We need our own lower-body exoskeleton for the walking lab: a trunk-to-foot leg brace for people with paralysed legs whose muscles we stimulate electrically. The muscles do the moving. The brace has to hold, free or link the joints at the right moment, so nobody tires out just standing. We build two a year in our own workshop, each for one wearer, and we repair them ourselves. A leg must come off without taking the trunk part to pieces.

Each hip must go free, lock, or link to the other so that one bends as the other straightens by the same angle. It holds 60 N·m, moves at up to 120°/s, and reaches at least 15° back and 90° forward. Each knee must lock against bending at any angle but still let the leg straighten. It holds 70 N·m from straight to a right angle and 50 N·m beyond, bends to at least 95°, and swings at 330°/s when free. The ankle is fixed for walking and holds 100 N·m; for some trials we want to free it for 12° of swing. The legs should open sideways by 25° for putting it on. If power fails, the wearer must stay standing, and a helper must be able to release hips and knees by hand for sitting down.

Hip to knee should adjust from 425 to 480 mm, and knee to insole from 450 to 510 mm. Our wearers use laced shoes, size 44 extra wide, 78 mm wide inside at the heel. Keep it under 28 kg, and under 700 mm wide so it passes between the parallel bars. It runs 1.9 hours on its battery, indoors and dry. Our computer controls it by cable and needs hip and knee angles and heel and forefoot contact.

The designer's answer:

**What the joints ask for**

The muscles supply the motion, so the brace must only resist. The load cases are 60 N·m at a hip, 70 N·m at a knee up to 90° and 50 N·m beyond, and 100 N·m at an ankle. Without power the hips must be linked and the knees locked.

**1. Trapped oil instead of motors or brakes**

A motor that matched the knee would need 70 N·m × 5.76 rad/s = 400 W, twice over, with gearboxes on swinging legs. A friction brake can hold, but it cannot link two hips. A cylinder on each hip and knee does everything with valves: shut it locks, open it is free, and two cylinders piped together are linked. There is no pump.

**2. A rack at the hip, so that the link is one to one**

A cylinder on a plain crank loses half its lever 60° from the middle of a 120° range. To keep 32 mm there it would need a 64 mm crank and about 111 mm of stroke, and the linked hips would move by unequal angles.

- A 32-tooth, module 2 gear is fixed to the trunk. The thigh's fork turns round it and carries the rack, so the lever is 32 mm everywhere. Travel is 0.56 mm per degree, 67 mm for 120°, inside a 76.2 mm stroke.
- 60 N·m / 32 mm = 1,875 N. On the rod side of a 22 mm bore (348 mm²) that is 54 bar.
- Tooth bending is 1,875 / (16 × 2 × 0.36), about 160 MPa, so gear and rack are 42CrMo4.
- A bronze guide backs the rack against the teeth's 680 N of separating force and also takes the end stops.

**3. A pinned cylinder at the knee, with its dead point out of reach**

A rack at the knee would put 70 N·m / 32 mm = 2,190 N on the oil. That is 136 bar in a 14.3 mm bore at every angle, even on a straight leg, too close to the cylinder's 138. The hip's cylinder and rod would cure it, but they weigh 475 g against 259 g, low on the leg.

A pinned cylinder dies where both pins line up with the knee axis. The upper pin is 44 mm behind and 45 mm above the axis, the lower one 64 behind and 280 below. They line up at 123°, 25° past the 98° stop. Bending pushes the rod in all the way. A straight knee at 70 N·m then needs 93 bar, and one at a right angle 106. A stop at 106° would leave a lever of 22.9 mm, which holds 51 N·m, only 1.5% more than needed. At 98° the lever is 32.7 mm.

| Flexion | Lever | Holds at 138 bar (2,216 N) |
|---|---|---|
| 0° | 46.7 mm | 103 N·m |
| 90° | 41.3 mm | 92 N·m |
| 98° | 32.7 mm | 72 N·m |

The pins close from 325.6 to 231.6 mm, 94 mm of a 101.6 mm stroke. A small spring accumulator takes the 3.0 mL that the rod displaces.

The cylinder lies 21 mm outside the knee plate's middle, so 2.2 kN tilts the joint with 47 N·m. A 20 mm pin carries the radial load in a composite bush, and a needle thrust bearing on each face takes the tilt.

**4. Valves that fail into standing**

- Two normally open valves join like hip lines, so the hips are linked without power.
- Four normally closed valves let the hip lines out to an accumulator. Two have levers; these free both hips, because the link valves stand open.
- Each knee has one normally closed valve with a lever and free reverse flow, so a locked knee can still straighten.

The hip valves sit on a plate behind the pelvis. At the sides they would eat into the 700 mm between the bars.

**5. Lengths set by pins, not by clamping**

A friction clamp could slip under 70 N·m. The thigh is two overlapping 10 mm bars of 6061-T6, the inner one with holes every 12.7 mm. Two 6 mm shoulder screws 38 mm apart carry 1.84 kN each, 65 MPa in shear. The 28 mm bar sees 54 MPa at a 6 mm hole. The calf shell and its post step down the leg upright by the same pitch.

**6. An ankle that is rigid or free**

A one-piece polypropylene ankle with two flanks, 60 × 4 mm, would see 21 MPa at 100 N·m, too near the plastic's yield, and it could not be freed. Instead a 3 mm steel stirrup, 78 mm wide under the ankle, lies inside the shoe. Its tongues run in steel forks on the calf shell.

A pivot and a lock screw 32 mm above it fix each side: 100 / 0.032 / 2 = 1.6 kN per lock screw, 74 MPa on the tongue. With both lock screws out, 6 mm pins in slots allow 16° from stop to stop.

**7. A trunk frame that a leg hangs on**

A draped 5 mm ABS corset spreads the load on the wearer. Aluminium bars at its sides and a steel band behind carry the forces. At 4 mm the band would have hardly any margin if it took opposed hip loads alone. It is 6 mm thick, which cuts its twisting stress to 44%, 57 of the 136 MPa at which S235 yields in shear, and its side screws are M5 × 20, to reach through the lock nuts. Each leg hangs on two dowels and is held by two M6 screws from outside. A pinned hinge below each hip opens 30° sideways once its detent pin is pulled.

**8. Power, signals and hoses**

- Three 7 W coils are on, on average: 21 W. A 47.5 Wh pack gives 1.9 h if 84% reaches the valves.
- Potentiometers read hips and knees; sensor insoles read heel and forefoot.
- The harness plugs have different contact counts, so they cannot be swapped. Two more sockets take the cables of your computer. The box is unsealed, which dry indoor use allows.
- Hoses are rated 210 bar and loop at the hips for 100° of flexion.

**Making, at two a year**

Nothing here justifies an injection mould or a press tool.

- Plates and brackets: cut from sheet or plate, then folded, or reamed and tapped on the mill.
- Fork, yoke, hip block and clevises: milled.
- Shafts, pins, posts and bushes: turned. The gear is hobbed.
- Corset: draped hot. Calf and foot shells: vacuum-formed and trimmed.
- Electronics cover: printed.
- Straps and patches: cut from webbing with sealed edges.
- Bought: cylinders, valves, fittings, bearings, sensors, shoes, fasteners.

**Assembly and service**

1. Fit band, valves, electronics, side bars and straps to the corset.
2. Build each leg on the bench: hip, rack, thigh bars, knee, knee circuit, then calf and foot.
3. Hang the legs on their dowels and screw them on.
4. Fit hoses, fill and bleed; each hip cylinder port has a bleed screw.
5. Glue in the liner, route the leads, calibrate.

To remove a leg, unplug its leads, take off its two hoses and undo two screws. The hip circuit must be filled and bled again afterwards. The corset's own screws lie under the glued liner and are not for routine service.

**Check against the brief**

| Target | Verdict |
|---|---|
| Hip 60 N·m | Met at the joint: 54 bar of 138. To be tested at the trunk frame with its 6 mm steel band |
| Hip 15° back, 90° forward | Met: 20° and 100° |
| Hips free, locked or linked equally | Met: both hips have 22 mm bores and 32 mm levers |
| Knee 70 N·m to 90°, 50 beyond | Met at the cylinder: at least 92, and 72 at 98°; with a relief valve at 125 bar, at least 83 and 66. Not shown for the 10 mm leg upright, bent flatwise by 1.7 kN × 25 mm = 42 N·m: its stress at the holes must be worked out |
| Knee to 95°; straightens when locked | Met: 98° |
| 120°/s and 330°/s | To be tested: the free knee drives 58 mL/s through passages of 2 to 2.4 mm. Their pressure drop must be calculated, and they must be widened if it brakes the leg |
| Ankle 100 N·m | To be tested: 74 MPa at the lock screws is far under the steel's yield, some 415 even annealed, but the stirrup is estimated near 280 MPa and the plastic calf shell is in the load path; the fatigue of both is still to be calculated |
| Ankle swing 12° | Met: 16° |
| Legs open 25° | Met: 30° |
| Stands without power, manual release | Standing met: hips linked, knee valves shut. Release takes four levers; that they stay open when one helper lets go must be settled with the valves' maker |
| Hip to knee 425–480 mm | Met: 415–491 |
| Knee to insole 450–510 mm | Met: 445–521 |
| Fits the 78 mm shoe heel | Not shown: the stirrup is 78 mm too, with no room to spare for its folds' tolerance. To be tried in the shoe, and narrowed if it binds |
| Under 28 kg | To be weighed: estimates of 22.6 to 25.8 kg, plus about 1 for relief valves, clamps and covers |
| Under 700 mm wide | Met: about 600 over hoses and fittings |
| 1.9 h | To be tested: with 1.2 W for the sensors the converter must reach 89%, and nothing is left for ageing, so a larger pack must be chosen |
| Leg removable; computer control by cable; angles and foot contact reported | Met: two screws and two hoses; eight valve commands, four angles, four contacts |

Weak spots, each with its cure:

- There is no relief valve, so protection against overload is missed. An overload can pass the cylinders' 138 bar, which is 154 N·m at a hip, so hips and knees must not be loaded past their ratings. Each hip line must get one set at 65 bar, a fifth above the 54 that it needs, because the trunk frame is made for 60 N·m, and a check valve that refills the line from the accumulator, or the hip would be left with play. Each knee cylinder's blind end must get one set at 125 bar, between the 106 that a knee needs and the cylinder's 138. The places and pipes of these valves, four behind the pelvis and one at each knee, still have to be worked out. The model below lacks this and the two cures that follow, and all three hold up its release.
- The knee valve group hangs on its port without a bracket, so safety against knocks is missed and it must not be knocked. A clamp round the cylinder's tube must carry it, so that a knock can't break the port and let the knee give way. The clamp's arm still has to be worked out: the coil leaves it 6.5 mm beside the tube, and the valve is tilted by 46° on the left leg and 34° on the right.
- The rack's mesh is partly open at the side, so a closed mesh is missed and clothing must be kept clear. A short sheet cover at the mesh must close it to fingers and cloth at every hip angle; its shape, and its room beside the hip block, which passes the rack 1 mm away, still have to be worked out.

design.py (build123d, millimetres) builds the pieces and their assembly, and ends with product, the parts list, where each made piece names the folder of its shop programs. Part 1 of 5:

FILE: design.py
"""Hydraulic trunk-hip-knee-ankle-foot brace. Muscles move the legs; oil behind solenoid valves locks, frees or couples hips and knees."""
import contextlib
import functools
import math

from build123d import *


# The wearer faces -x. U is the distance from the wearer's middle plane, outward on either side.
# Plates lie in XY with X backward and Y up; an outline is a list of corners (x, y, radius).
LEFT, RIGHT = -1, 1
SIDES = {LEFT: "left", RIGHT: "right"}

THIGH_L, SHANK_L, ANKLE_H = 440, 390, 85
KNEE_X, ANKLE_X = 30, -25  # the knee lies behind the thigh bar, the ankle ahead of the leg upright
HIP_U, FOOT_U = 211, 108
HIP_RANGE, ABDUCTION, KNEE_RANGE, ANKLE_RANGE = (-20, 100), 30, (0, 98), (-8, 8)
TRUNK_LEAN, CALF_LEAN = 2, 5
HIP_POSE, KNEE_POSE = {LEFT: 2, RIGHT: -16}, {LEFT: 4, RIGHT: 0}
ANKLE_SET = CALF_LEAN  # both ankles are locked with the calf shell square to the sole

# Screws and holes
PITCH = {3: 0.5, 4: 0.7, 5: 0.8, 6: 1}
CLEAR = {3: 3.4, 4: 4.5, 5: 5.5, 6: 6.6}
CAP_HEAD = {3: 5.5, 4: 7, 5: 8.5, 6: 10}
BUTTON_HEAD = {3: (5.7, 1.65), 4: (7.6, 2.2), 5: (9.5, 2.75), 6: (10.5, 3.3)}
HEX_KEY = {3: 2.5, 4: 3, 5: 4, 6: 5}
COUNTERSINK_D = {4: 9, 5: 11.2}
COUNTERBORE_D, COUNTERBORE_H, LARGE_COUNTERBORE_D, LARGE_COUNTERBORE_H = 9.5, 5.5, 11, 6.5  # for M5 and M6 heads
DOWEL_D, SMALL_DOWEL_D, LARGE_DOWEL_D = 6, 5, 8
SHORT_DOWEL_L, LARGE_DOWEL_L, LONG_DOWEL_L = 16, 20, 24
DOWEL_FIT = 0.03  # each dowel is so much tight in one piece, and so much free in the others
DOWEL_SEAT, SMALL_DOWEL_SEAT, LARGE_DOWEL_SEAT = (round(d - DOWEL_FIT, 2) for d in (DOWEL_D, SMALL_DOWEL_D, LARGE_DOWEL_D))
DOWEL_SLIP, SMALL_DOWEL_SLIP, LARGE_DOWEL_SLIP = (round(d + DOWEL_FIT, 2) for d in (DOWEL_D, SMALL_DOWEL_D, LARGE_DOWEL_D))
RIVET_D, RIVET_HOLE, LARGE_RIVET_D, LARGE_RIVET_HOLE, RIVET_HEAD_T = 4, 4.2, 6, 6.2, 1
WASHER_T, SMALL_WASHER_T, SPACER_T, WAVE_WASHER_GAP = 1.6, 1, 0.8, 0.6  # M6; M5 and large M4; M4; M5 as fitted
# Screws reach the plastic shells through bushes, and clamp metal only
SHELL_HOLE, SHELL_BUSH_L, SHELL_FLANGE, SHELL_FLANGE_T = 12, 5, 16, 1  # under the corset's liner
FLUSH_HOLE, FLUSH_BUSH_L, FLUSH_CONE = 16, 4.3, 1.5  # sunk in the calf shells
PIN_D, PIN_PLAY, LEAD_IN = 6, 0.05, 0.5
PIPE_D, PIPE_PITCH, PIPE_STUB, PIPE_PORT = 10.2, 0.94, 6, 7  # 1/8 NPT
SMALL_PIPE_D, SMALL_STUB, SMALL_PORT = 7.9, 4, 4.5  # 1/16 NPT
ROD_D, ROD_PITCH, ROD_THREAD, ROD_ENGAGED = 6.35, 0.907, 16, 10  # 1/4-28 UNF
EYE_D = 6.35  # pins of 1/4-28 rod ends and rod clevises
OIL_WAY = 4
HIP_BAR = 54  # what 60 N m at a hip raise on the rod side

# Corset, measured from the hip axis
CORSET_U, CORSET_BACK, CORSET_T = 176, 110, 5
CORSET_TOP, CORSET_BOTTOM, CORSET_DIP, CORSET_DIP_W = 307, -47, 8, 140
CORSET_CURL, CURL_X, CURL_L, CURL_R = 20, -43, 27, 60
FACET_ANGLE, FACET_L, SIDE_R, BACK_R = 55, 98, 70, 150
CORSET_TOP_R, CORSET_BOTTOM_R = 30, 16
FACET_X = CORSET_BACK - FACET_L * math.cos(math.radians(FACET_ANGLE))
FACET_U = CORSET_U - FACET_L * math.sin(math.radians(FACET_ANGLE))
FACET_SCREWS = [(44, 196), (44, 236)]
LINER_T, LINER_Z, LINER_CURL_L = 5, (-30, 282), 15

# Trunk straps. Each end is doubled, and held under a washer by a 6 mm rivet: both hips at 60 N m put 300 N on it
WEB_T, STRAP_W, STRAP_R, STRAP_END = 2, 50, 45, 13  # the end lies so far beyond the rivet
STRAP_X, TRUNK_PATCH_L = -28, 30
CHAFE_AT, SPARE_CHAFE_AT, CHAFE_DROOP, SPARE_CHAFE_DROOP = (STRAP_X, 237), (STRAP_X, 177), 42, 62
CHAFE_TIP = (22, 0, STRAP_END)  # the chest strap lies on its chafe, and is cut to the same tip
CHAFE = [CHAFE_TIP, (-15, 27, 4), (-36, 27, 2), (-36, -27, 2), (-15, -27, 4)]
SPARE_CHAFE = [(18, 0, 8), (-26, 20, 4), (-44, 20, 2), (-44, -20, 2), (-26, -20, 4)]
CHEST_START, CHEST_REACH, LOOP_AT, SPARE_LOOP_AT = -22, -98, -28, -41
BELLY_AT, BELLY_REACH = (STRAP_X, 36), -86
BUCKLE_L, BUCKLE_H, BUCKLE_WALL, BUCKLE_TAB_R, BUCKLE_BITE = 18, 10, 2.5, 8, 0.6
TAIL_L, TAIL_TURN, TAIL_RISE = 150, 3, 6.3  # a strap's tail turns behind its buckle and lies back over it
CALF_BUCKLE_START, BELLY_BUCKLE_Y = -10, 115  # the belly strap shuts in front, clear of the hip fork

# Trunk bars and pelvic band
PACK_T, BAR_W, BAR_T, TRUNK_BAR_Z = 4, 28, 10, (30, 277)
TRUNK_BAR_U = CORSET_U + PACK_T
PELVIC_SCREWS, SHIM_SCREWS, BIG_SCREW_Z = [(0, 56), (0, 120)], [(0, 188), (0, 262)], 218
CORSET_SCREWS = PELVIC_SCREWS + SHIM_SCREWS
BLOCK_DOWELS, BLOCK_SCREWS = [(0, 42), (0, 87)], [(0, 74), (0, 100)]  # a leg hangs on the dowels and is screwed on from outside
SHIM_Z = (180, 270)
BAND_T, BAND_R, BAND_Z, BAND_START = 6, 8, (15, 103), 78
BAND_SCREWS = [(90, z) for z in (26, 48, 70, 92)]
PELVIC_BRACKET = [(-14, 30, 3), (14, 30, 8), (26, 15, 8), (104, 15, 5), (104, 103, 5), (52, 103, 8), (52, 64, 8), (14, 64, 8), (14, 128, 3), (-14, 128, 3)]

# Hip: a gear fixed to the trunk; the fork turns round it and carries the rack
MODULE, TEETH, GEAR_T, BACKLASH = 2, 32, 18, 0.1
PITCH_R = MODULE * TEETH / 2
GEAR_U = HIP_U - GEAR_T / 2
GEAR_BOLT_R = 20
GEAR_SCREWS = [(GEAR_BOLT_R * math.cos(a), GEAR_BOLT_R * math.sin(a)) for a in map(math.radians, range(45, 360, 90))]
GEAR_DOWELS = [(0, -GEAR_BOLT_R), (0, GEAR_BOLT_R)]
BLOCK_T, BLOCK_STEP = 12, 2
HIP_BLOCK = [(-28, -28, 28), (28, -28, 28), (28, 12, 20), (14, 40, 20), (14, 110, 4), (-14, 110, 4), (-14, 40, 20), (-28, 12, 20)]
SHAFT_D, COLLAR_D, SHAFT_TAP = 16, 20, 14
JOURNAL_D, JOURNAL_PLAY, HIP_END_PLAY, COLLAR_T, COLLAR_ROOM = 15, 0.03, 0.3, 1.5, 21
HIP_BUSH_OD, HIP_BUSH_L, HIP_BUSH_FLANGE, HIP_BUSH_WALL, FLANGE_ROOM = 17, 9, 23, 1, 24  # flanged composite bush 15 x 17 x 9
CHEEK_T, CHEEK_GAP, KNUCKLE_T = 10, 1, 30
OUTER_CHEEK_U = GEAR_U + GEAR_T + CHEEK_GAP
KNUCKLE_U = OUTER_CHEEK_U - KNUCKLE_T
SHAFT_L, SHAFT_U = KNUCKLE_T + 2 * CHEEK_T + HIP_END_PLAY, KNUCKLE_U - CHEEK_T - HIP_END_PLAY / 2
CAP_D, CAP_T, CAP_BOSS, CAP_BOSS_D = 30, 3.5, 0.5, 22
FORK_W, KNUCKLE_Z = 36, (-38, -62)
INNER_CHEEK = [(-18, -62, 2), (18, -62, 2), (18, 18, 18), (-18, 18, 18)]
OUTER_CHEEK = [(-18, -62, 2), (18, -62, 2), (18, 18, 10), (13, 28, 10), (13, 65, 3), (-13, 65, 3), (-13, 28, 10), (-18, 18, 10)]
FORK_DOWELS, FORK_SCREWS = [(-11, -44), (11, -44)], [(-9, -55), (9, -55)]
GUARD_T, GUARD_SCREWS = 6, [(x, z) for x in (-6, 6) for z in (38, 54)]
GUARD_DOWELS = [(0, 31), (0, 60)]
GUARD_HOLE_AT, GUARD_HOLE = (40, 59), 4
GUARD = [(-14, 26, 2), (46, 26, 3), (46, -14, 2), (80, -14, 2), (80, 65, 2), (-14, 65, 2)]
RACK_W, RACK_Z, RACK_GAPS = 16, (-107, 86), (-12, 11)
RACK_X = PITCH_R - MODULE + RACK_W / 2
RACK_BACK = RACK_X + RACK_W / 2
RACK_TAIL_Z, RACK_TAIL_T, RACK_PIN_Z, WIPER_Z, WIPER_D, WIPER_DEPTH = -87, 6.1, -100, -84, 3, 4
RACK_RATIO = math.radians(PITCH_R)
GUIDE_X, GUIDE_Z, GUIDE_T, GUIDE_PLAY = (40, 70), (-14, 42), 40, 0.1
GUIDE_SCREWS, STRIP_SCREWS, STRIP_TAP = [(56, -5), (56, 33)], (6, 22), 8
GUIDE_DOWELS = [(53, 5), (53, 23)]
STOP_PIN_L, STOP_PIN_DEPTH = 16, 8
STOP_PINS = [round(GUIDE_Z[0] - RACK_RATIO * HIP_RANGE[1] - DOWEL_D / 2 - 0.05, 1), round(GUIDE_Z[1] - RACK_RATIO * HIP_RANGE[0] + DOWEL_D / 2 + 0.05, 1)]
STRIP_T, STRIP_W, STRIP_Z = 2, 14, (-109, 30)
SLIDER_Z, SLIDER_W, SLIDER_H, SLIDER_SCREWS = (-108, -15), 12, 10, (-104, -19)

# Abduction hinge
ABDUCTION_Z, ABDUCTION_PIN_D, LOCK_DROP, TONGUE_W, TONGUE_DROP = -73, 8, 17, 14, 24
YOKE_T, YOKE_PLAY = 20, 0.1
YOKE_TOP = KNUCKLE_Z[1] - ABDUCTION_Z - 0.05
YOKE_SLOT = TONGUE_W / 2 + YOKE_PLAY
YOKE_W, YOKE_TAB_T, YOKE_TAB_Y = 35, 10, -36
YOKE_HALF = [(YOKE_SLOT, -30, 5.5), (YOKE_SLOT, YOKE_TOP), (14, YOKE_TOP), (14, -8.5, 5.5), (YOKE_W / 2, -12, 2), (YOKE_W / 2, -31, 3), (14, -37, 6), (14, -77, 3)]
YOKE = YOKE_HALF + [(-c[0], *c[1:]) for c in YOKE_HALF[::-1]]
YOKE_SCREWS = [(-7, -117), (7, -117), (0, -130), (0, -143)]
PULL_EYE_Z, PULL_RING_D, PULL_WIRE = 7, 25, 1.5

# Thigh: its bars overlap, and set it from two holes shorter to four holes longer, 415 to 491 mm
HOLE_PITCH = 12.7
THIGH_BAR_T, THIGH_BAR_Z, JOGGLE_Z, JOGGLE_ANGLE, JOGGLE_R = 10, (-110, -332), -172, 13, 80
THIGH_BAR_U = HIP_U - YOKE_T / 2 + YOKE_TAB_T
SLIDE_U, SLIDE_W, SLIDE_T, SLIDE_Z = 182, 30, 10, (-412, -165)
SLIDE_HOLES = [-403 + k * HOLE_PITCH for k in range(19)]
HEAD_U = SLIDE_U + SLIDE_T
LENGTH_SCREW, KNOB_AT = (0, SLIDE_HOLES[7]), (0, SLIDE_HOLES[10])  # two shoulder screws that fit the reamed holes of both bars
SHOULDER_ROOM = 1.5  # the shoulder ends clear in the bracket, so that the screw clamps the bars
BRACKET_DOWELS, BRACKET_SCREWS = [(0, -302), (0, -325)], [(-8.5, -319.5), (8.5, -319.5)]
BRACKET_T, HIP_CYLINDER_Z, TANG_T = 18, -330, 10
CYLINDER_BRACKET = [(-14, -353, 3), (53, -353, 3), (53, -322, 2), (43, -322), (43, -345, 5), (33, -345, 5), (33, -322), (21, -322, 4.5), (21, -295, 3), (-14, -295, 3)]
SHOULDER_L, BASE_PIN_L, SHOULDER_THREAD, SHOULDER_TAP = 20, 30, 9.5, 12  # ISO 7379: 6 x 20 through the bars, 6 x 30 as the hip cylinder's pin
SHOULDER_X = CYLINDER_BRACKET[1][0] - BASE_PIN_L  # the pin's shoulder bears in both cheeks, and its thread only keeps it in
HIP_TUBE_D, HIP_BORE, STROKE = 25.4, 22, 76.2
HIP_TUBE_Z, HIP_NOSE_Z, HIP_CHAMBER_Z, HIP_PISTON, HIP_ROD_L, HIP_PORTS = (10, 178), 188, 52, 20, 149, (20, 170)
FORK_END_L, FORK_END_W, FORK_END_SLOT = 24, 12.7, 6.35  # 1/4-28 rod clevis

# Knee, measured from its axis
HEAD_T, HEAD_STOCK = 10, 12
THRUST_T, THRUST_OD, RACE_T = 4, 35, 1  # AXK 2035 between two AS 2035 washers; one on each face of the upper head holds the knee against tilting
LOWER_HEAD_U = HEAD_U - THRUST_T - HEAD_T
ARM_U, ARM_T = HEAD_U + HEAD_T, 6
KNEE_PIN_D, BUSH_OD, BUSH_L = 20, 22, 8
PIN_HEAD_D, PIN_HEAD_T, PIN_THREAD_D, PIN_THREAD_L, PIN_NOSE_D, PIN_NOSE_L = 32, 3, 12, 10, 10, 6
KNEE_SHIM_T, END_PLAY = 0.5, 0.05  # the shim is chosen to give this play
KNEE_WASHER_D, KNEE_WASHER_T = 37, 3  # ISO 7093 M12
PIN_SHANK_L = 2 * (HEAD_T + THRUST_T) + KNEE_SHIM_T + END_PLAY
PIN_END = PIN_SHANK_L + PIN_THREAD_L + PIN_NOSE_L
UPRIGHT_W, FLEXION_LUG = 32, (25.4, 46)  # the leg upright meets a lug behind the knee arm at full flexion
FLEXION = math.radians(KNEE_RANGE[1])
LUG = [(UPRIGHT_W / 2 * math.cos(FLEXION) + r * math.sin(FLEXION), UPRIGHT_W / 2 * math.sin(FLEXION) - r * math.cos(FLEXION) + 0.02, 3) for r in FLEXION_LUG]
UPPER_HEAD = [(-20, -20, 20), (LUG[0][0], -20, 19), *LUG, (36, 44, 8), (42, 68, 5), (25, 72, 5), (19, 50, 6), (-15, 62, 8), (-15, 82, 3), (-45, 82, 3), (-45, 64, 6), (-65, 61, 4), (-65, 7, 4), (-20, 7, 6)]
LOWER_HEAD = [(-20, 20, 20), (-20, -4, 10), (-24, -16, 10), (-24, -40, 6), (-16, -52, 6), (-16, -122, 10), (-9, -136, 10), (-9, -202, 6), (9, -202, 6), (9, -136, 10),
              (16, -122, 10), (16, -26, 20), (20, -8, 20), (20, 20, 20)]
HEAD_DOWELS, HEAD_SCREWS = ([(-KNEE_X, THIGH_L + SLIDE_HOLES[k]) for k in holes] for holes in ((0, 3), (1, 2)))
ARM_DOWELS, ARM_DOWEL_SINK, ARM_SCREWS = [HEAD_DOWELS[0], (28, 49)], 0.5, [(-20, 50)]  # the rear dowel lies sunk under the clevis
POT_SCREWS = [(-8, 42), (8, 42)]
STOP_SEAT_X, STOP_BOSS = -56, 18
STOP_ARM = [(-65, 61, 3), (-65, 2, 10), (STOP_SEAT_X, -17, 10), (STOP_SEAT_X, -38, 3), (STOP_SEAT_X + STOP_BOSS, -38, 3), (STOP_SEAT_X + STOP_BOSS, -16, 10), (-47, 14, 10), (-47, 61, 3)]
STOP_ARM_T, STOP_SCREW_Z, STOP_FACE_X = 12, -28, -24
STOP_ARM_DOWELS, STOP_ARM_SCREWS = ([(STOP_SEAT_X, z) for z in places] for places in ((16, 52), (28, 40)))
KNEE_ARM = [(-45, 27, 4), (-45, 58, 4), (23, 58, 4), (27, 71, 3), (42, 67, 3), (30, 20, 10), (-15, 20, 10)]
UPPER_PIVOT, LOWER_PIVOT, UPPER_CLEVIS_TURN, KNEE_STROKE = (44, 45), (64, -280), 255, 101.6
CLEVIS_U, CLEVIS_T, CLEVIS_SLOT, CLEVIS_FLOOR, CLEVIS_EAR_R = ARM_U + ARM_T, 20, 9.8, -11, 9
KNEE_CYLINDER_U = CLEVIS_U + CLEVIS_T / 2
CLEVIS_HALF = [(20, -23, 2), (20, CLEVIS_FLOOR, 1.5), (CLEVIS_EAR_R, CLEVIS_FLOOR, 4.5), (CLEVIS_EAR_R, CLEVIS_EAR_R, CLEVIS_EAR_R)]
CLEVIS = CLEVIS_HALF + [(-x, y, r) for x, y, r in CLEVIS_HALF[::-1]]
CLEVIS_SCREWS = [(-13, -17), (13, -17)]
KNEE_TUBE_D, KNEE_BORE, KNEE_TUBE_Z, KNEE_NOSE_Z, KNEE_CHAMBER_Z, KNEE_PISTON, KNEE_ROD_L, KNEE_PORTS = 19, 14.3, (12, 178), 184, 36, 16, 166.5, (22, 170)
ROD_END_L, ROD_END_W, ROD_END_D, ROD_END_RING = 33.3, 9.53, 19, 7.1  # 1/4-28 female rod end
KNEE_CLOSED_L = KNEE_CHAMBER_Z + KNEE_ROD_L + ROD_END_L - ROD_ENGAGED  # from pin to pin, with the rod right in
POT_T, POT_W, POT_U, POT_FOOT, POT_WEB, POT_END, POT_HOLE = 2, 28, 230, 49, 24, -12, 8.3
JUNCTION_AT, JUNCTION = (-56, 28), (20, 26, 10)
POT_D, POT_DEPTH, POT_BUSH_D, POT_BUSH_L, POT_LUGS, POT_SHAFT_D, POT_SHAFT_L, POT_BORE_DEPTH = 24, 10, 8, 8, 22, 6, 25, 17

# Shank: the calf shell and its post go down by up to six holes, for 390 to 466 mm; the knee axis then lies 445 to 521 mm above the insole
UPRIGHT_U, UPRIGHT_T, UPRIGHT_Z, UPRIGHT_MITRE = LOWER_HEAD_U + HEAD_T, 10, (-305, -32), 25  # the lower end lies behind the lower bracket
SHANK_STEPS, SHELL_HOLES, POST_HOLE = 6, (3, 6), 14
UPRIGHT_HOLES = [-42 - k * HOLE_PITCH for k in range(POST_HOLE + SHANK_STEPS + 1)]
TAIL_HOLES, SHELL_SCREWS, CALF_POST_Z = UPRIGHT_HOLES[:SHELL_HOLES[1] + SHANK_STEPS + 1], [UPRIGHT_HOLES[k] for k in SHELL_HOLES], UPRIGHT_HOLES[POST_HOLE]
TAIL_DOWELS = [(-9.5, -48), (9.5, -112)]
CALF_POST_D, CALF_POST_L = 20, 30
# The bracket's screws stand beside the row of holes, which stays free for the post
LOWER_BRACKET_T, LOWER_BRACKET_SCREWS = 10, [(x, UPRIGHT_HOLES[k] - HOLE_PITCH / 2) for x, k in ((-10, 16), (10, 16), (10, 19))]
LOWER_BRACKET_DOWELS = [(-9.5, -242), (9.5, -277)]
TIP_ROOMS, TIP_ROOM_D, TIP_ROOM_DEPTH = [(0, z) for z in UPRIGHT_HOLES[POST_HOLE + 2:]], 6, 2  # for the end of the post's screw, where the bracket covers the row
LOWER_BRACKET = [(-22, -236, 3), (18, -236, 5), (34, -254, 8), (46, -290, 5), (85, -290, 3), (85, -314, 3), (17, -314, 8), (-22, -296, 4)]

# Calf shell, measured from the ankle axis. Rows: z, outer half width, inner half width, start of the round back, back
SHELL_T, SHELL_DRAFT, SHELL_DATUM = 4, 1.2, -20  # the flanks are flat and drafted
SHELL_PLAY = 0.15  # a formed wall may stand out by so much under a bar
CALF_ROWS = [(0, 50.1, 50.1, 31, 58), (135, 50.1, 50.1, 31, 63), (183, 50.1, 50.1, 27, 68), (258, 69.8, 50.1, 17, 76), (300, 69.8, 50.1, 17, 76), (350, 69.8, 50.1, 17, 76)]
CALF_Z, CALF_FRONT, CALF_LOWER_EDGE = (40, 328), -52, 52  # the lower edge stands above the ankle's forks
CALF_TRIM = [(-22, 0), (-22, 196, 120), (CALF_FRONT, 262, 40), (CALF_FRONT, 328, 20), (20, 328, 60), (100, 300), (100, 0)]
CALF_RIVET, CALF_STRAP_W, CALF_STRAP_REACH, CALF_STRAP_R, CALF_STRAP_DROOP = (-38, 304), 38, -72, 45, {LEFT: 40, RIGHT: 6}
CALF_STRAP_END, CALF_STRAP_END_R, CALF_TAIL_L, PAD_T, PAD_W = 13, 12, 105, 8, 60
PATCH_L = 36  # doubles the calf strap under its rivet
CALF_PAD_T, CALF_PAD_Z, CALF_PAD_W, CALF_PAD_ARC, CALF_PAD_RIVETS, CALF_PAD_SINK = 5, 284, 36, 150, (-55, 55), 2

# Ankle. Each bar ends in a fork round a tongue of the stirrup, so pivot, lock screw and stop pin are in double shear. 100 N m at the ankle are 1.6 kN on each lock screw.
# With both lock screws out, the foot swings until the stop pins meet the ends of the tongues' slots, with 2.6 kN each
ANKLE_T, OUTER_JAW_T, INNER_JAW_T, JAW_PLAY, STIRRUP_T = 4, 14, 4, 0.1, 3
LOCK_AT, STOP_AT, STOP_SLOT_PLAY = (0, 32), (0, 19), 0.05
ANKLE_PINS = [(0, 0), LOCK_AT]
JAW_GAP, JAW_FLOOR, JAW_ROOT, INNER_JAW_R, HEAD_END = STIRRUP_T + 2 * JAW_PLAY, 40.5, 48.5, 8.5, 51
ANKLE_PIN_D, ANKLE_PIN_PLAY, ANKLE_SCREW_L, ANKLE_HEAD_D, ANKLE_HEAD_T, ANKLE_SLOT = 7, 0.04, 21, 16, 3, (2.2, 1.5)
ANKLE_THREAD_D, ANKLE_PITCH, ANKLE_THREAD_L, ANKLE_RELIEF = 8, 0.75, 8, (7, 1.1)
ANKLE_BAR_HALF = [(17, -17, 17), (17, 13, 12), (10, 24, 10), (10, 76), (9, 153, 8)]
ANKLE_BAR = ANKLE_BAR_HALF + [(-c[0], *c[1:]) for c in ANKLE_BAR_HALF[::-1]]
ANKLE_BAR_SCREWS = [(0, z) for z in (71, 108, 145)]
# The dark bar behind the inner joint is sprung against an ear of the stirrup, so that the unlocked foot does not drop; its slot is longer than the swing
EAR_AT, EAR_R, EAR_SLOT_W, EAR_OVERRUN = (29, 5), 8, 5.8, 3
FRICTION_BAR, FRICTION_RIVETS = [(19, -22, 3), (39, -22, 3), (39, 116, 3), (19, 116, 3)], [(30, 87), (30, 104)]

# Foot. One steel stirrup lies in the shoe, 78 mm wide under the ankle, and carries the ankle's moment to the ball; it steps out to the joints above the shoe's collar
FOOT_FLOOR, STIRRUP_HALF, STIRRUP_R, TOE_OUT, FOOT_DRAFT = -63, 39, 7.5, 6, 3
FLANK_X, FLANK_FRONT_H, FLANK_STEP, SOLE_X, SOLE_RELIEF = (-126, 20), 7, 6, (-138, 44), 5
WINDOW_X, WINDOW_RIM, SOLE_RIVET_HEAD = (-100, 4), 7, 7
SOLE_RIVETS = [(x, way * y) for x, y in ((-112, 22), (18, 10)) for way in SIDES]
STEP_Z, STEP_W, STEP_ANGLE = -34, 44, 30
TONGUE = [(-16, 8, 20), (-6.5, 39.5, 7), (6.5, 39.5, 7)]  # in the fork
# The foot shell lines the stirrup: 67 mm wide inside under the ankle, 94 at the ball
FOOT_T, FOOT_HEEL, FOOT_TOE, FOOT_TOP, INSOLE_T = 2.5, 28, -140, -10, 3
FOOT_TRIM = [(FOOT_TOE, -70), (FOOT_TOE, -55), (-127, -43, 10), (-56, -20, 30), (34, -20, 20), (52, FOOT_TOP, 15), (70, FOOT_TOP), (70, -70)]
# The insole's flat tail leaves its outer edge and rises in a notch of the shell's wall; the lead begins above the rim
LEAD_X, LEAD_W, LEAD_T, LEAD_R, LEAD_PLAY, LEAD_GRIP, NOTCH_W, NOTCH_R = -31, 8, 1, 4, 0.7, (3.5, -18, -10), 14, 3
# Shoe rows: x, inner half width, outer half width, height, fullness. It is 78 mm wide inside at the heel, and 108 at the ball
SHOE_ROWS = [(-209, 14, 4, 15, 2.4), (-203, 29, 20, 26, 2.4), (-189, 43, 37, 35, 2.5), (-166, 52, 50, 40, 2.6), (-138, 57.5, 57.5, 45, 2.8), (-110, 56.5, 57, 57, 2.8), (-80, 53, 53.5, 72, 2.9),
             (-50, 49, 49, 88, 3.2), (-20, 45.5, 45.5, 100, 3.6), (20, 41.5, 41.5, 110, 4), (44, 36.5, 36.5, 110, 4), (59, 27, 27, 110, 4), (68, 16, 16, 110, 4), (71, 8, 8, 106, 4)]
SHOE_T, WELT = 3.5, 2.5
SHOE_COLLAR = [(-56, 70), (-50, 14, 10), (-29, -36, 12), (34, -36, 20), (60, -14, 15), (90, -10), (90, 70)]
SOLE_SIDE = [(-220, FOOT_FLOOR), (-220, -72), (-180, -81, 150), (-145, -ANKLE_H, 150), (-85, -ANKLE_H, 100), (-20, -76, 10), (-4, -ANKLE_H), (85, -ANKLE_H), (85, FOOT_FLOOR)]
LACES_X = (-112, -98, -84, -70)
SHOE_SEAM, SEAM_W, SEAM_H = [(-121, 10), (-96, -25, 60), (-76, -57, 15), (-36, -54, 40), (-4, -38)], 2.5, 0.8

# Valves and fittings
VALVE_W, VALVE_H, VALVE_PORT_Z, VALVE_SCREW, COIL_W, COIL_Z = 26, 20, 10, 9, 30, (24, 55)
FITTING_W, FITTING_RUN, BRANCH_DROP, ELBOW_RISE, ELBOW_REACH, UNION_L, ADAPTER_L = 14, 12, 16, 9, 20, 5, 11
KNEE_COIL_W, LEVER_L, EXTENSION_L, LONG_ADAPTER_L = 34, 22, 9, 32
RELEASE_L, BLEEDER_L = 18, 7
KNEE_GROUP_TILT = {LEFT: 46, RIGHT: 34}
ACCUMULATOR_D, ACCUMULATOR_BORE, ACCUMULATOR_L = 22, 19.05, 66
POST_D, POST_L, POST_TAP = 12, 62, 14
PLATE_X, PLATE_T = CORSET_BACK + BAND_T + POST_L, 3
VALVE_PLATE = [(-152, -58, 6), (62, -58, 6), (62, 10, 10), (36, 30, 10), (36, 134, 6), (-70, 134, 6), (-110, 102, 10), (-152, 102, 6)]
POSTS = [(-88, 60), (18, 26), (18, 92)]
VALVE_ROWS = (37, 84)
CROSS_VALVE_Y, BYPASS_VALVE_Y = -135, {LEFT: -88, RIGHT: -40}
LINES = {(LEFT, 0): (-132, -38), (LEFT, 1): (-118, -6), (RIGHT, 0): (-48, -38), (RIGHT, 1): (-34, -6)}  # blind side 0, rod side 1
RESERVE_AT = (40, -28)
BULKHEAD_D, BULKHEAD_HOLE, BULKHEAD_HEAD, BULKHEAD_L = 16, 16.5, 8, 16
TERMINAL_AT, TERMINAL_L, TERMINAL_SCREWS = (-17, 122), 96, (-42, 42)
TERMINAL_HOLES = [(TERMINAL_AT[0] + y, TERMINAL_AT[1]) for y in TERMINAL_SCREWS]
TRANSDUCER_L = 66

# In-line connectors let a leg or an insole be unplugged: kind, link, place, and the way that the lead runs. Cable ties: bundle, place
THIGH_CONNECTOR, SOLE_CONNECTOR = (8, 30), (6, 22)
CONNECTORS = {"left thigh connector": ("Thigh connector", "left thigh", (-27, -208, -208), (1, -1, -7)),
              "right thigh connector": ("Thigh connector", "right thigh", (-70, 207, -354), (6, 1, -7)),
              "left sole connector": ("Insole connector", "left shank", (-92, -136, -322), (0, 1, -4)),
              "right sole connector": ("Insole connector", "right shank", (-64, 146, -330), (0, -1, -3))}
TIE_W, TIE_T, TIE_HEAD = 2.5, 1, (5, 4.7, 3.6)
LEAD_TIE_D, LEAD_TIE_AT, CYLINDER_TIE_Z = 7.5, (-25, -226, -300), -37

# Electronics box
BOX_L, BOX_W, BOX_H, BOX_T, BOX_R = 195, 130, 50, 3, 5
BOX_AT, BOX_SPIN = (102, 220), 41
BOX_BRACKET_START, BOX_BRACKET_R = -14, 5
BOX_TAB = [(BOX_BRACKET_START, 182, 3), (70, 182), (70, 249), (14, 249, 5), (14, 270, 3), (BOX_BRACKET_START, 270, 3)]
BOX_SHELF = [(-10, 182), (124, 182, 10), (178, 228, 10), (128, 290, 10), (60, 249, 10), (-10, 249)]
CHASSIS_T, CHASSIS_FLANGE, CHASSIS_PLAY = 3, 24, 0.3
CHASSIS_SCREWS = [(x, y) for x in (2, 52) for y in (-28, 28)]
COVER_SCREWS, COVER_SCREW_Z = (-70, 70), 17
SOCKETS_X, SOCKET_Z, SOCKET_D = (-66, -38, -10, 18, 46, 74), 35, 16  # M16 circular connectors
SOCKET_WAYS = (5, 8, 12, 6, 14, 19)  # no plug fits another's socket
SWITCH_AT, PLUG_L, PLUGS = (72, -8), 32, 4
RIBBON_AT, RIBBON_D, RIBBON_CORES = (42, 24), 2.8, 7
GROMMET_HOLE, GROMMET_LIP, GROMMET_BARB = (24, 8), 2, 0.6  # passes the flat cable's plug
FUSE_X, MAIN_SWITCH_X, CHARGE_X, SUPPLY_Z, SUPPLY_D = -4, 18, 64, 36, 12  # in the lower wall
FUSE_L, CHARGE_L, ROCKER_L, ROCKER_CUT, ROCKER_PANEL = 26, 18.5, 20, (19.4, 13), 2
BATTERY_AT, BATTERY = (-50, -20), (60, 71, 38)
CLAMP_T, CLAMP_W, CLAMP_FOOT, CLAMP_SCREW, CLAMP_Y = 1.5, 24, 13, 40, -32
CUSHION_L, CUSHION_T, CUSHION_SQUEEZE = 50, 5, 1.5
CONVERTER_AT, CONVERTER, CONVERTER_SCREW = (-50, 28.7), (46, 26, 15), 28
BOARD_AT, BOARD_L, BOARD_W, BOARD_T, STANDOFF_D, STANDOFF_L = (46, -5), 88, 96, 1.6, 4.2, 10
BOARD_HOLES = [(x, y) for x in (-39, 39) for y in (-43, 43)]
HEADERS = {"flat cable": (-22, 41), "right leg": (2, 41), "transducers": (23.5, 41), "hip valves": (-12.5, 33), "left leg": (12, 33), "commands": (-10, -41), "signals": (39, 0),
           "supply": (-37, -26), "stop": (-37, 8)}


# ---------------------------------------------------------------- shapes that several pieces share
def rounded_path(corners, closed):
    """Lines and arcs through corners (x, y, radius)."""
    points, runs = [Vector(c[0], c[1]) for c in corners], []
    for k, (point, corner) in enumerate(zip(points, corners)):
        if len(corner) < 3 or not corner[2] or not closed and k in (0, len(points) - 1):
            runs.append((point, None, point))
            continue
        back, on = (points[k - 1] - point).normalized(), (points[(k + 1) % len(points)] - point).normalized()
        half = math.acos(back.dot(on)) / 2
        leg, gap = corner[2] / math.tan(half), corner[2] / math.sin(half) - corner[2]
        runs.append((point + back * leg, point + (back + on).normalized() * gap, point + on * leg))
    edges = []
    for k, (start, middle, end) in enumerate(runs):
        if middle is not None:
            edges.append(Edge.make_three_point_arc(start, middle, end))
        if (closed or k < len(runs) - 1) and (runs[(k + 1) % len(runs)][0] - end).length > 1e-6:
            edges.append(Edge.make_line(end, runs[(k + 1) % len(runs)][0]))
    return edges


def outline(corners):
    turn = sum(a[0] * b[1] - b[0] * a[1] for a, b in zip(corners, corners[1:] + corners[:1]))
    return Face(Wire(rounded_path(corners if turn > 0 else corners[::-1], True)))


def box_outline(x0, x1, y0, y1, radius=0):
    return [(x0, y0, radius), (x1, y0, radius), (x1, y1, radius), (x0, y1, radius)]


def centred(length, width, radius=0):
    return outline(box_outline(-length / 2, length / 2, -width / 2, width / 2, radius))


def beside(path, gap):
    """The path of a bent strip, moved to its left."""
    ways = [(Vector(b[0], b[1]) - Vector(a[0], a[1])).normalized() for a, b in zip(path, path[1:])]
    moved = []
    for corner, a, b in zip(path, ways[:1] + ways, ways + ways[-1:]):
        shift = Vector(-a.Y - b.Y, a.X + b.X) * (gap / (1 + a.dot(b)))
        moved.append((corner[0] + shift.X, corner[1] + shift.Y, corner[2] - math.copysign(1, a.cross(b).Z) * gap if len(corner) > 2 and corner[2] else 0))
    return moved


def strip(path, thickness):
    """Section of a bent strip whose metal lies left of the path."""
    return outline(list(path) + beside(path, thickness)[::-1])


def both_halves(half):
    return list(half) + [(c[0], -c[1], *c[2:]) for c in half[::-1]]


def turned(point, angle):
    a = math.radians(angle)
    return point[0] * math.cos(a) - point[1] * math.sin(a), point[0] * math.sin(a) + point[1] * math.cos(a)


def drill(points, d):
    with Locations(*points):
        Hole(d / 2)


def bore(at, along, d, depth):
    add(Solid.make_cylinder(d / 2, depth, Plane(at, z_dir=along)), mode=Mode.SUBTRACT)


def tap(at, along, d, depth):
    """A blind thread, with the drilled hole three pitches deeper."""
    bore(at, along, d, depth)
    bore(at, along, d - PITCH[d], depth + 3 * PITCH[d])


def lead_in(at, along, d):
    add(Solid.make_cone(d / 2 + LEAD_IN, d / 2, LEAD_IN, Plane(at, z_dir=along)), mode=Mode.SUBTRACT)


def rod(at, along, d, length):
    add(Solid.make_cylinder(d / 2, length, Plane(at, z_dir=along)))


def hexagon(at, along, flats, length):
    corners = [turned((flats / math.sqrt(3), 0), a) for a in range(0, 360, 60)]
    return Solid.extrude(Plane(at, z_dir=along) * outline(corners), Vector(along) * length)


def spin(profile):
    """Revolves (radius, z) corners about Z."""
    revolve(Plane.XZ * outline(profile), Axis.Z)


def plate(corners, thickness, *holes, seat=0):
    """seat is a reamed hole at the origin, with a lead-in at both ends."""
    with BuildPart() as part:
        extrude(outline(corners), thickness)
        for points, d in holes:
            drill(points, d)
        if seat:
            drill([(0, 0)], seat)
            lead_in((0, 0, 0), (0, 0, 1), seat)
            lead_in((0, 0, thickness), (0, 0, -1), seat)
    return part.part


def blend(rows, at):
    """The row at a place, on curves that pass through the rows and never overshoot them."""
    k = min(max(sum(r[0] <= at for r in rows) - 1, 0), len(rows) - 2)
    rates = [[(v - u) / (b[0] - a[0]) for u, v in zip(a, b)] for a, b in zip(rows, rows[1:])]
    slopes = [rates[0], *([2 * p * q / (p + q) if p * q > 0 else 0 for p, q in zip(a, b)] for a, b in zip(rates, rates[1:])), rates[-1]]
    h = rows[k + 1][0] - rows[k][0]
    t = (at - rows[k][0]) / h
    return [(1 + 2 * t) * (1 - t) ** 2 * a + t * (1 - t) ** 2 * h * p + t * t * (3 - 2 * t) * b + t * t * (t - 1) * h * q
            for a, b, p, q in zip(rows[k], rows[k + 1], slopes[k], slopes[k + 1])]


# ---------------------------------------------------------------- trunk
CURL_END = (CURL_X - turned((CURL_L, 0), CORSET_CURL)[0], -CORSET_U + turned((CURL_L, 0), CORSET_CURL)[1])
CORSET_PATH = both_halves([CURL_END, (CURL_X, -CORSET_U, CURL_R), (FACET_X, -CORSET_U, SIDE_R), (CORSET_BACK, -FACET_U, BACK_R)])
FACET = Plane((FACET_X, -CORSET_U, 0), (*turned((1, 0), FACET_ANGLE), 0), (*turned((0, -1), FACET_ANGLE), 0))
LINER_END = (CURL_X - turned((LINER_CURL_L, 0), CORSET_CURL)[0], -CORSET_U + turned((LINER_CURL_L, 0), CORSET_CURL)[1])
LINER_PATH = beside(both_halves([LINER_END, *CORSET_PATH[1:4]]), CORSET_T)
CHEST_U, CHEST_FOLD, BELLY_FOLD = CORSET_U + 2 * WEB_T, CHEST_START + TAIL_TURN, BELLY_BUCKLE_Y + CHEST_START + TAIL_TURN
CHEST_TAIL_END = CHEST_U + TAIL_RISE - (TAIL_L - CHEST_FOLD + CHEST_REACH) - (2 - math.pi / 2) * STRAP_R
CHEST_PATH = [(CHEST_REACH - WEB_T / 4, CHEST_TAIL_END), (CHEST_REACH - WEB_T / 4, CHEST_U + TAIL_RISE, STRAP_R), (CHEST_FOLD, CHEST_U + TAIL_RISE, WEB_T), (CHEST_FOLD, CHEST_U, WEB_T),
              *both_halves([(CHEST_REACH, CHEST_U, STRAP_R)]), (CHAFE_TIP[0], -CHEST_U)]
BELLY_PATH = [(BELLY_REACH - TAIL_RISE, BELLY_FOLD - TAIL_L), (BELLY_REACH - TAIL_RISE, BELLY_FOLD, WEB_T), (BELLY_REACH, BELLY_FOLD, WEB_T),
              (BELLY_REACH, -CORSET_U - WEB_T, STRAP_R), (STRAP_END, -CORSET_U - WEB_T)]
BUCKLE_STRAP_X = BELLY_REACH + 2 * WEB_T
BUCKLE_STRAP_PATH = [(STRAP_END, CORSET_U + WEB_T), (BUCKLE_STRAP_X, CORSET_U + WEB_T, STRAP_R), (BUCKLE_STRAP_X, BELLY_BUCKLE_Y - STRAP_END)]
BAND_PATH = both_halves([(BAND_START, -CORSET_U), (CORSET_BACK + BAND_T, -CORSET_U, BAND_R + BAND_T)])
SHELF_END = max(c[0] for c in BOX_SHELF)
BOX_BRACKET_PATH = beside([(BOX_BRACKET_START, -CORSET_U), (FACET_X, -CORSET_U, BOX_BRACKET_R), tuple(FACET.from_local_coords((SHELF_END, 0)))[:2]], -PACK_T)


def across(points, d, reach=300):
    """Holes along Y through both sides."""
    for x, z in points:
        bore((x, -reach, z), (0, 1, 0), d, 2 * reach)


def make_corset():
    with BuildPart() as part:
        extrude(strip(CORSET_PATH, CORSET_T).moved(Pos(Z=CORSET_BOTTOM)), CORSET_TOP - CORSET_BOTTOM)
        dip = [(-CORSET_DIP_W - 30, CORSET_TOP + 10), (-CORSET_DIP_W, CORSET_TOP + 3), (0, CORSET_TOP - CORSET_DIP - 6, 500), (CORSET_DIP_W, CORSET_TOP + 3), (CORSET_DIP_W + 30, CORSET_TOP + 10)]
        extrude(Plane.YZ * outline(dip), CORSET_BACK + 10, mode=Mode.SUBTRACT)
        for side in SIDES:
            edge = Plane((CURL_END[0], -side * CURL_END[1], 0), (*turned((1, 0), side * CORSET_CURL), 0), (*turned((0, -1), side * CORSET_CURL), 0))
            for z, radius, way in ((CORSET_TOP, CORSET_TOP_R, 1), (CORSET_BOTTOM, CORSET_BOTTOM_R, -1)):
                corner = [(-5, z - way * radius), (0, z - way * radius), (0, z, radius), (radius, z), (radius, z + way * 5), (-5, z + way * 5)]
                extrude(edge * outline(corner), 15, both=True, mode=Mode.SUBTRACT)
        across(CORSET_SCREWS, SHELL_HOLE)
        across([(0, BIG_SCREW_Z)], CLEAR[6])
        across([CHAFE_AT, BELLY_AT], LARGE_RIVET_HOLE)
        across([SPARE_CHAFE_AT], RIVET_HOLE)
        for point in FACET_SCREWS:
            bore(FACET.from_local_coords((*point, 1)), -FACET.z_dir, SHELL_HOLE, CORSET_T + 2)
        for y, z in POSTS[1:]:
            bore((CORSET_BACK + 1, y, z), (-1, 0, 0), SHELL_HOLE, CORSET_T + 2)
    return part.part


def make_back_liner():
    with BuildPart() as part:
        extrude(strip(LINER_PATH, LINER_T).moved(Pos(Z=LINER_Z[0])), LINER_Z[1] - LINER_Z[0])
    return part.part


def make_chest_strap():
    with BuildPart() as part:
        extrude(strip(CHEST_PATH, WEB_T), STRAP_W / 2, both=True)
        tip = [CHAFE_TIP, *both_halves([(CHAFE_TIP[0] + (CHAFE[1][0] - CHAFE_TIP[0]) * STRAP_W / 2 / CHAFE[1][1], STRAP_W / 2), (2 * CHEST_REACH, STRAP_W / 2)])]
        extrude(Plane.XZ * outline(tip), 2 * CHEST_U, both=True, mode=Mode.INTERSECT)
        across([(0, 0)], LARGE_RIVET_HOLE)
    return part.part


def make_belly_strap():
    with BuildPart() as part:
        extrude(strip(BELLY_PATH, WEB_T), STRAP_W / 2, both=True)
        across([(0, 0)], LARGE_RIVET_HOLE)
    return part.part


def make_buckle_strap():
    with BuildPart() as part:
        extrude(strip(BUCKLE_STRAP_PATH, WEB_T), STRAP_W / 2, both=True)
        across([(0, 0)], LARGE_RIVET_HOLE)
        bore((BUCKLE_STRAP_X, BELLY_BUCKLE_Y, 0), (1, 0, 0), LARGE_RIVET_HOLE, WEB_T)
    return part.part


def make_trunk_patch():
    return plate(box_outline(STRAP_END - TRUNK_PATCH_L, STRAP_END, -STRAP_W / 2, STRAP_W / 2, 2), WEB_T, ([(0, 0)], LARGE_RIVET_HOLE))


def make_chafe():
    return plate(CHAFE, WEB_T, ([(0, 0)], LARGE_RIVET_HOLE))


def make_spare_chafe():
    return plate(SPARE_CHAFE, WEB_T, ([(0, 0)], RIVET_HOLE))


def make_trunk_bar():
    corners = [(-BAR_W / 2, TRUNK_BAR_Z[0], 2), (BAR_W / 2, TRUNK_BAR_Z[0], 2), (BAR_W / 2, TRUNK_BAR_Z[1], 9), (-BAR_W / 2, TRUNK_BAR_Z[1], 9)]
    return plate(corners, BAR_T, (BLOCK_DOWELS, DOWEL_SLIP), (CORSET_SCREWS, 5), (BLOCK_SCREWS + [(0, BIG_SCREW_Z)], 6))


def make_bar_shim():
    return plate(box_outline(-BAR_W / 2, BAR_W / 2, *SHIM_Z, 3), PACK_T, (SHIM_SCREWS, CLEAR[5]), ([(0, BIG_SCREW_Z)], CLEAR[6]))


def make_pelvic_bracket():
    return plate(PELVIC_BRACKET, PACK_T, (BAND_SCREWS + PELVIC_SCREWS, CLEAR[5]), (BLOCK_SCREWS, CLEAR[6]), (BLOCK_DOWELS, DOWEL_SLIP))


def make_pelvic_band():
    with BuildPart() as part:
        extrude(strip(BAND_PATH, BAND_T).moved(Pos(Z=BAND_Z[0])), BAND_Z[1] - BAND_Z[0])
        across(BAND_SCREWS, CLEAR[5])
        for y, z in POSTS:
            bore((CORSET_BACK, y, z), (1, 0, 0), CLEAR[5], BAND_T)
    return part.part

def make_post():
    with BuildPart() as part:
        r = POST_D / 2
        spin([(0, 0), (r - 0.5, 0), (r, 0.5), (r, POST_L - 0.5), (r - 0.5, POST_L), (0, POST_L)])
        tap((0, 0, 0), (0, 0, 1), 5, POST_TAP)
        tap((0, 0, POST_L), (0, 0, -1), 5, POST_TAP)
    return part.part


SHELL_BUSH_H = SHELL_BUSH_L + SHELL_FLANGE_T
SHELL_BUSH_PROFILE = [(SHELL_HOLE / 2 - 0.35, 0), (SHELL_HOLE / 2 - 0.05, 0.3), (SHELL_HOLE / 2 - 0.05, SHELL_BUSH_L), (SHELL_FLANGE / 2, SHELL_BUSH_L),
                      (SHELL_FLANGE / 2, SHELL_BUSH_H - 0.5), (SHELL_FLANGE / 2 - 0.5, SHELL_BUSH_H)]


def shell_bush(d):
    with BuildPart() as part:
        spin([(CLEAR[d] / 2, 0), *SHELL_BUSH_PROFILE, (COUNTERSINK_D[d] / 2, SHELL_BUSH_H), (CLEAR[d] / 2, SHELL_BUSH_H - (COUNTERSINK_D[d] - CLEAR[d]) / 2)])
    return part.part


def make_large_shell_bush():
    return shell_bush(5)


def make_small_shell_bush():
    return shell_bush(4)


VALVE_COLUMNS = [CROSS_VALVE_Y, *BYPASS_VALVE_Y.values()]


def make_valve_plate():
    valve_screws = [(y, z + way * VALVE_SCREW) for y in VALVE_COLUMNS for z in VALVE_ROWS for way in (-1, 1)]
    return plate(VALVE_PLATE, PLATE_T, (POSTS, CLEAR[5]), (valve_screws, CLEAR[4]), ([*LINES.values(), RESERVE_AT], BULKHEAD_HOLE), (TERMINAL_HOLES, 3))


# ---------------------------------------------------------------- electronics box
CHASSIS_HALF = BOX_W / 2 - BOX_T - CHASSIS_PLAY
CHASSIS_PATH = [(-CHASSIS_HALF, CHASSIS_FLANGE), (-CHASSIS_HALF, 0, 2 * CHASSIS_T), (CHASSIS_HALF, 0, 2 * CHASSIS_T), (CHASSIS_HALF, CHASSIS_FLANGE)]
CHASSIS_L = BOX_L - 2 * BOX_R
CLAMP_HALF, CLAMP_H = BATTERY[0] / 2 + CLAMP_T, BATTERY[2] + CUSHION_T - CUSHION_SQUEEZE
CLAMP_PATH = [(-CLAMP_HALF - CLAMP_FOOT, 0), (-CLAMP_HALF + CLAMP_T, 0, 2 * CLAMP_T), (-CLAMP_HALF + CLAMP_T, CLAMP_H, CLAMP_T),
              (CLAMP_HALF - CLAMP_T, CLAMP_H, CLAMP_T), (CLAMP_HALF - CLAMP_T, 0, 2 * CLAMP_T), (CLAMP_HALF + CLAMP_FOOT, 0)]
CLAMP_SCREWS = [(BATTERY_AT[0] + way * CLAMP_SCREW, CLAMP_Y) for way in (-1, 1)]
CONVERTER_SCREWS = [(CONVERTER_AT[0] + way * CONVERTER_SCREW, CONVERTER_AT[1]) for way in (-1, 1)]
STANDOFFS = [(BOARD_AT[0] + x, BOARD_AT[1] + y) for x, y in BOARD_HOLES]
SHELF_SCREWS, SHELF_RELIEFS = ([(BOX_AT[0] + turned(p, BOX_SPIN)[0], BOX_AT[1] + turned(p, BOX_SPIN)[1]) for p in points]
                               for points in (CHASSIS_SCREWS, CLAMP_SCREWS[1:] + CONVERTER_SCREWS))  # a relief takes a screw's tip
CHASSIS_RELIEFS = [turned((x - BOX_AT[0], y - BOX_AT[1]), -BOX_SPIN) for x, y in FACET_SCREWS]


def make_box_bracket():
    with BuildPart() as part:
        extrude(strip(BOX_BRACKET_PATH, PACK_T).moved(Pos(Z=150)), 150)
        with BuildPart(mode=Mode.INTERSECT):
            extrude(Plane.XZ.offset(CORSET_U - 10) * outline(BOX_TAB), 20)
            extrude(FACET.offset(-5) * outline(BOX_SHELF), 15)
        across(SHIM_SCREWS, CLEAR[5])
        across([(0, BIG_SCREW_Z)], CLEAR[6])
        for points, d in ((FACET_SCREWS, 4), (SHELF_SCREWS, 3), (SHELF_RELIEFS, CLEAR[5])):
            for point in points:
                bore(FACET.from_local_coords(point), FACET.z_dir, d, PACK_T)
    return part.part


def make_chassis():
    with BuildPart() as part:
        extrude(Plane.YZ * strip(CHASSIS_PATH, CHASSIS_T), CHASSIS_L / 2, both=True)
        drill(CHASSIS_SCREWS, CLEAR[3])
        drill(CHASSIS_RELIEFS, CLEAR[5])
        drill(CLAMP_SCREWS + CONVERTER_SCREWS, 3)
        drill(STANDOFFS, STANDOFF_D)
        across([(x, COVER_SCREW_Z) for x in COVER_SCREWS], 3)
    return part.part


def make_cover():
    with BuildPart() as part:
        extrude(outline(box_outline(-BOX_L / 2, BOX_L / 2, -BOX_W / 2, BOX_W / 2, BOX_R)), BOX_H)
        chamfer(part.edges().group_by(Axis.Z)[-1], 1.2)
        extrude(outline(box_outline(BOX_T - BOX_L / 2, BOX_L / 2 - BOX_T, BOX_T - BOX_W / 2, BOX_W / 2 - BOX_T, BOX_R - BOX_T)), BOX_H - BOX_T, mode=Mode.SUBTRACT)
        across([(x, COVER_SCREW_Z) for x in COVER_SCREWS], CLEAR[3])
        for x in SOCKETS_X:
            bore((x, BOX_W / 2, SOCKET_Z), (0, -1, 0), SOCKET_D + 0.25, BOX_T)
        drill([SWITCH_AT], 6.4)
        extrude(Plane.YZ.offset(-BOX_L / 2) * Pos(*RIBBON_AT) * centred(*GROMMET_HOLE, 2), BOX_T, mode=Mode.SUBTRACT)
        for x in (FUSE_X, CHARGE_X):
            bore((x, -BOX_W / 2, SUPPLY_Z), (0, 1, 0), SUPPLY_D + 0.25, BOX_T)
        rocker = Plane.XZ.offset(BOX_W / 2 - BOX_T) * Pos(MAIN_SWITCH_X, SUPPLY_Z)
        extrude(rocker * centred(*ROCKER_CUT), BOX_T, mode=Mode.SUBTRACT)
        extrude(rocker * outline(box_outline(-ROCKER_CUT[0] / 2 - 2, ROCKER_CUT[0] / 2 + 2, -SUPPLY_Z, ROCKER_CUT[1] / 2 + 1)), BOX_T - ROCKER_PANEL, mode=Mode.SUBTRACT)
    return part.part


def make_battery_clamp():
    with BuildPart() as part:
        extrude(Plane.XZ * strip(CLAMP_PATH, CLAMP_T), CLAMP_W / 2, both=True)
        drill([(-CLAMP_SCREW, 0), (CLAMP_SCREW, 0)], CLEAR[3])
    return part.part


def make_battery_cushion():
    return plate(box_outline(-CUSHION_L / 2, CUSHION_L / 2, -CLAMP_W / 2, CLAMP_W / 2, 2), CUSHION_T)


def make_driver_board():
    return plate(box_outline(-BOARD_L / 2, BOARD_L / 2, -BOARD_W / 2, BOARD_W / 2), BOARD_T, (BOARD_HOLES, 3.2))


# ---------------------------------------------------------------- hip
def make_hip_block():
    with BuildPart() as part:
        extrude(outline(HIP_BLOCK), BLOCK_T)
        extrude(outline(box_outline(-40, 40, -40, TRUNK_BAR_Z[0])), BLOCK_STEP, mode=Mode.SUBTRACT)
        drill([(0, 0)], SHAFT_D)
        drill(GEAR_DOWELS + BLOCK_DOWELS, DOWEL_SEAT)
        for point, d in (((0, 0), SHAFT_D), *((p, DOWEL_SEAT) for p in GEAR_DOWELS + BLOCK_DOWELS)):
            lead_in((*point, BLOCK_T), (0, 0, -1), d)
        drill(GEAR_SCREWS, CLEAR[5])
        drill(BLOCK_SCREWS, CLEAR[6])
        for x, y in GEAR_SCREWS:
            bore((x, y, BLOCK_STEP), (0, 0, 1), COUNTERBORE_D, COUNTERBORE_H)
        for x, y in BLOCK_SCREWS:
            bore((x, y, BLOCK_T), (0, 0, -1), LARGE_COUNTERBORE_D, LARGE_COUNTERBORE_H)
    return part.part


def gear_section():
    """Involute teeth, 20 degrees, with a tooth on +X."""
    pressure = math.radians(20)
    base, root, tip = PITCH_R * math.cos(pressure), PITCH_R - 1.25 * MODULE, PITCH_R + MODULE
    involute = lambda a: math.tan(a) - a
    half = lambda r: math.degrees((math.pi * MODULE / 2 - BACKLASH) / (2 * PITCH_R) + involute(pressure) - involute(math.acos(min(base / r, 1))))
    radii, edges = (root, base + 0.6, PITCH_R, PITCH_R + 1, tip), []
    for k in range(TEETH):
        at = lambda r, way, k=k: turned((r, 0), k * 360 / TEETH + way * half(r))
        edges += [Edge.make_spline([Vector(at(r, -1)) for r in radii]), Edge.make_three_point_arc(at(tip, -1), at(tip, 0), at(tip, 1)),
                  Edge.make_spline([Vector(at(r, 1)) for r in radii[::-1]]), Edge.make_three_point_arc(at(root, 1), at(root, 0, k + 0.5), at(root, -1, k + 1))]
    return Face(Wire(edges))


def make_hip_gear():
    with BuildPart() as part:
        extrude(gear_section(), GEAR_T)
        drill([(0, 0)], SHAFT_D)
        lead_in((0, 0, GEAR_T), (0, 0, -1), SHAFT_D)
        drill(GEAR_DOWELS, DOWEL_SLIP)
        for point in GEAR_DOWELS:
            lead_in((*point, 0), (0, 0, 1), DOWEL_SLIP)
        drill(GEAR_SCREWS, 5)
    return part.part


COLLAR_Z, SEAT_Z, JOURNAL_R = GEAR_U + GEAR_T - SHAFT_U, KNUCKLE_U + CHEEK_GAP / 2 - SHAFT_U, (JOURNAL_D - JOURNAL_PLAY) / 2
SHAFT_PROFILE = [(JOURNAL_R - 0.5, 0), (JOURNAL_R, 0.5), (JOURNAL_R, SEAT_Z), (SHAFT_D / 2 - 0.015, SEAT_Z + 0.5), (SHAFT_D / 2 - 0.015, COLLAR_Z - GEAR_T),
                 (SHAFT_D / 2 + 0.015, COLLAR_Z - GEAR_T + 1), (SHAFT_D / 2 + 0.015, COLLAR_Z), (COLLAR_D / 2, COLLAR_Z), (COLLAR_D / 2, COLLAR_Z + COLLAR_T),
                 (JOURNAL_R, COLLAR_Z + COLLAR_T), (JOURNAL_R, SHAFT_L - 0.5), (JOURNAL_R - 0.5, SHAFT_L)]


def make_hip_shaft():
    with BuildPart() as part:
        spin([(0, 0), *SHAFT_PROFILE, (0, SHAFT_L)])
        tap((0, 0, 0), (0, 0, 1), 5, SHAFT_TAP)
        tap((0, 0, SHAFT_L), (0, 0, -1), 5, SHAFT_TAP)
    return part.part


CAP_PROFILE = [(CAP_BOSS_D / 2, 0), (CAP_BOSS_D / 2, CAP_BOSS), (CAP_D / 2, CAP_BOSS), (CAP_D / 2, CAP_T - 1), (CAP_D / 2 - 1, CAP_T)]


def make_shaft_cap():
    with BuildPart() as part:
        spin([(CLEAR[5] / 2, 0), *CAP_PROFILE, (COUNTERSINK_D[5] / 2, CAP_T), (CLEAR[5] / 2, CAP_T - (COUNTERSINK_D[5] - CLEAR[5]) / 2)])
    return part.part


def bush_seat():
    """The bush's flange lies flush with the cheek's outside."""
    drill([(0, 0)], HIP_BUSH_OD)
    bore((0, 0, CHEEK_T), (0, 0, -1), FLANGE_ROOM, HIP_BUSH_WALL)
    lead_in((0, 0, CHEEK_T - HIP_BUSH_WALL), (0, 0, -1), HIP_BUSH_OD)


def make_outer_cheek():
    with BuildPart() as part:
        extrude(outline(OUTER_CHEEK), CHEEK_T)
        bush_seat()
        bore((0, 0, 0), (0, 0, 1), COLLAR_ROOM, CHEEK_T - HIP_BUSH_L)
        drill(FORK_SCREWS + GUARD_SCREWS, 5)
        drill(FORK_DOWELS, DOWEL_SEAT)
        drill(GUARD_DOWELS, SMALL_DOWEL_SEAT)
    return part.part
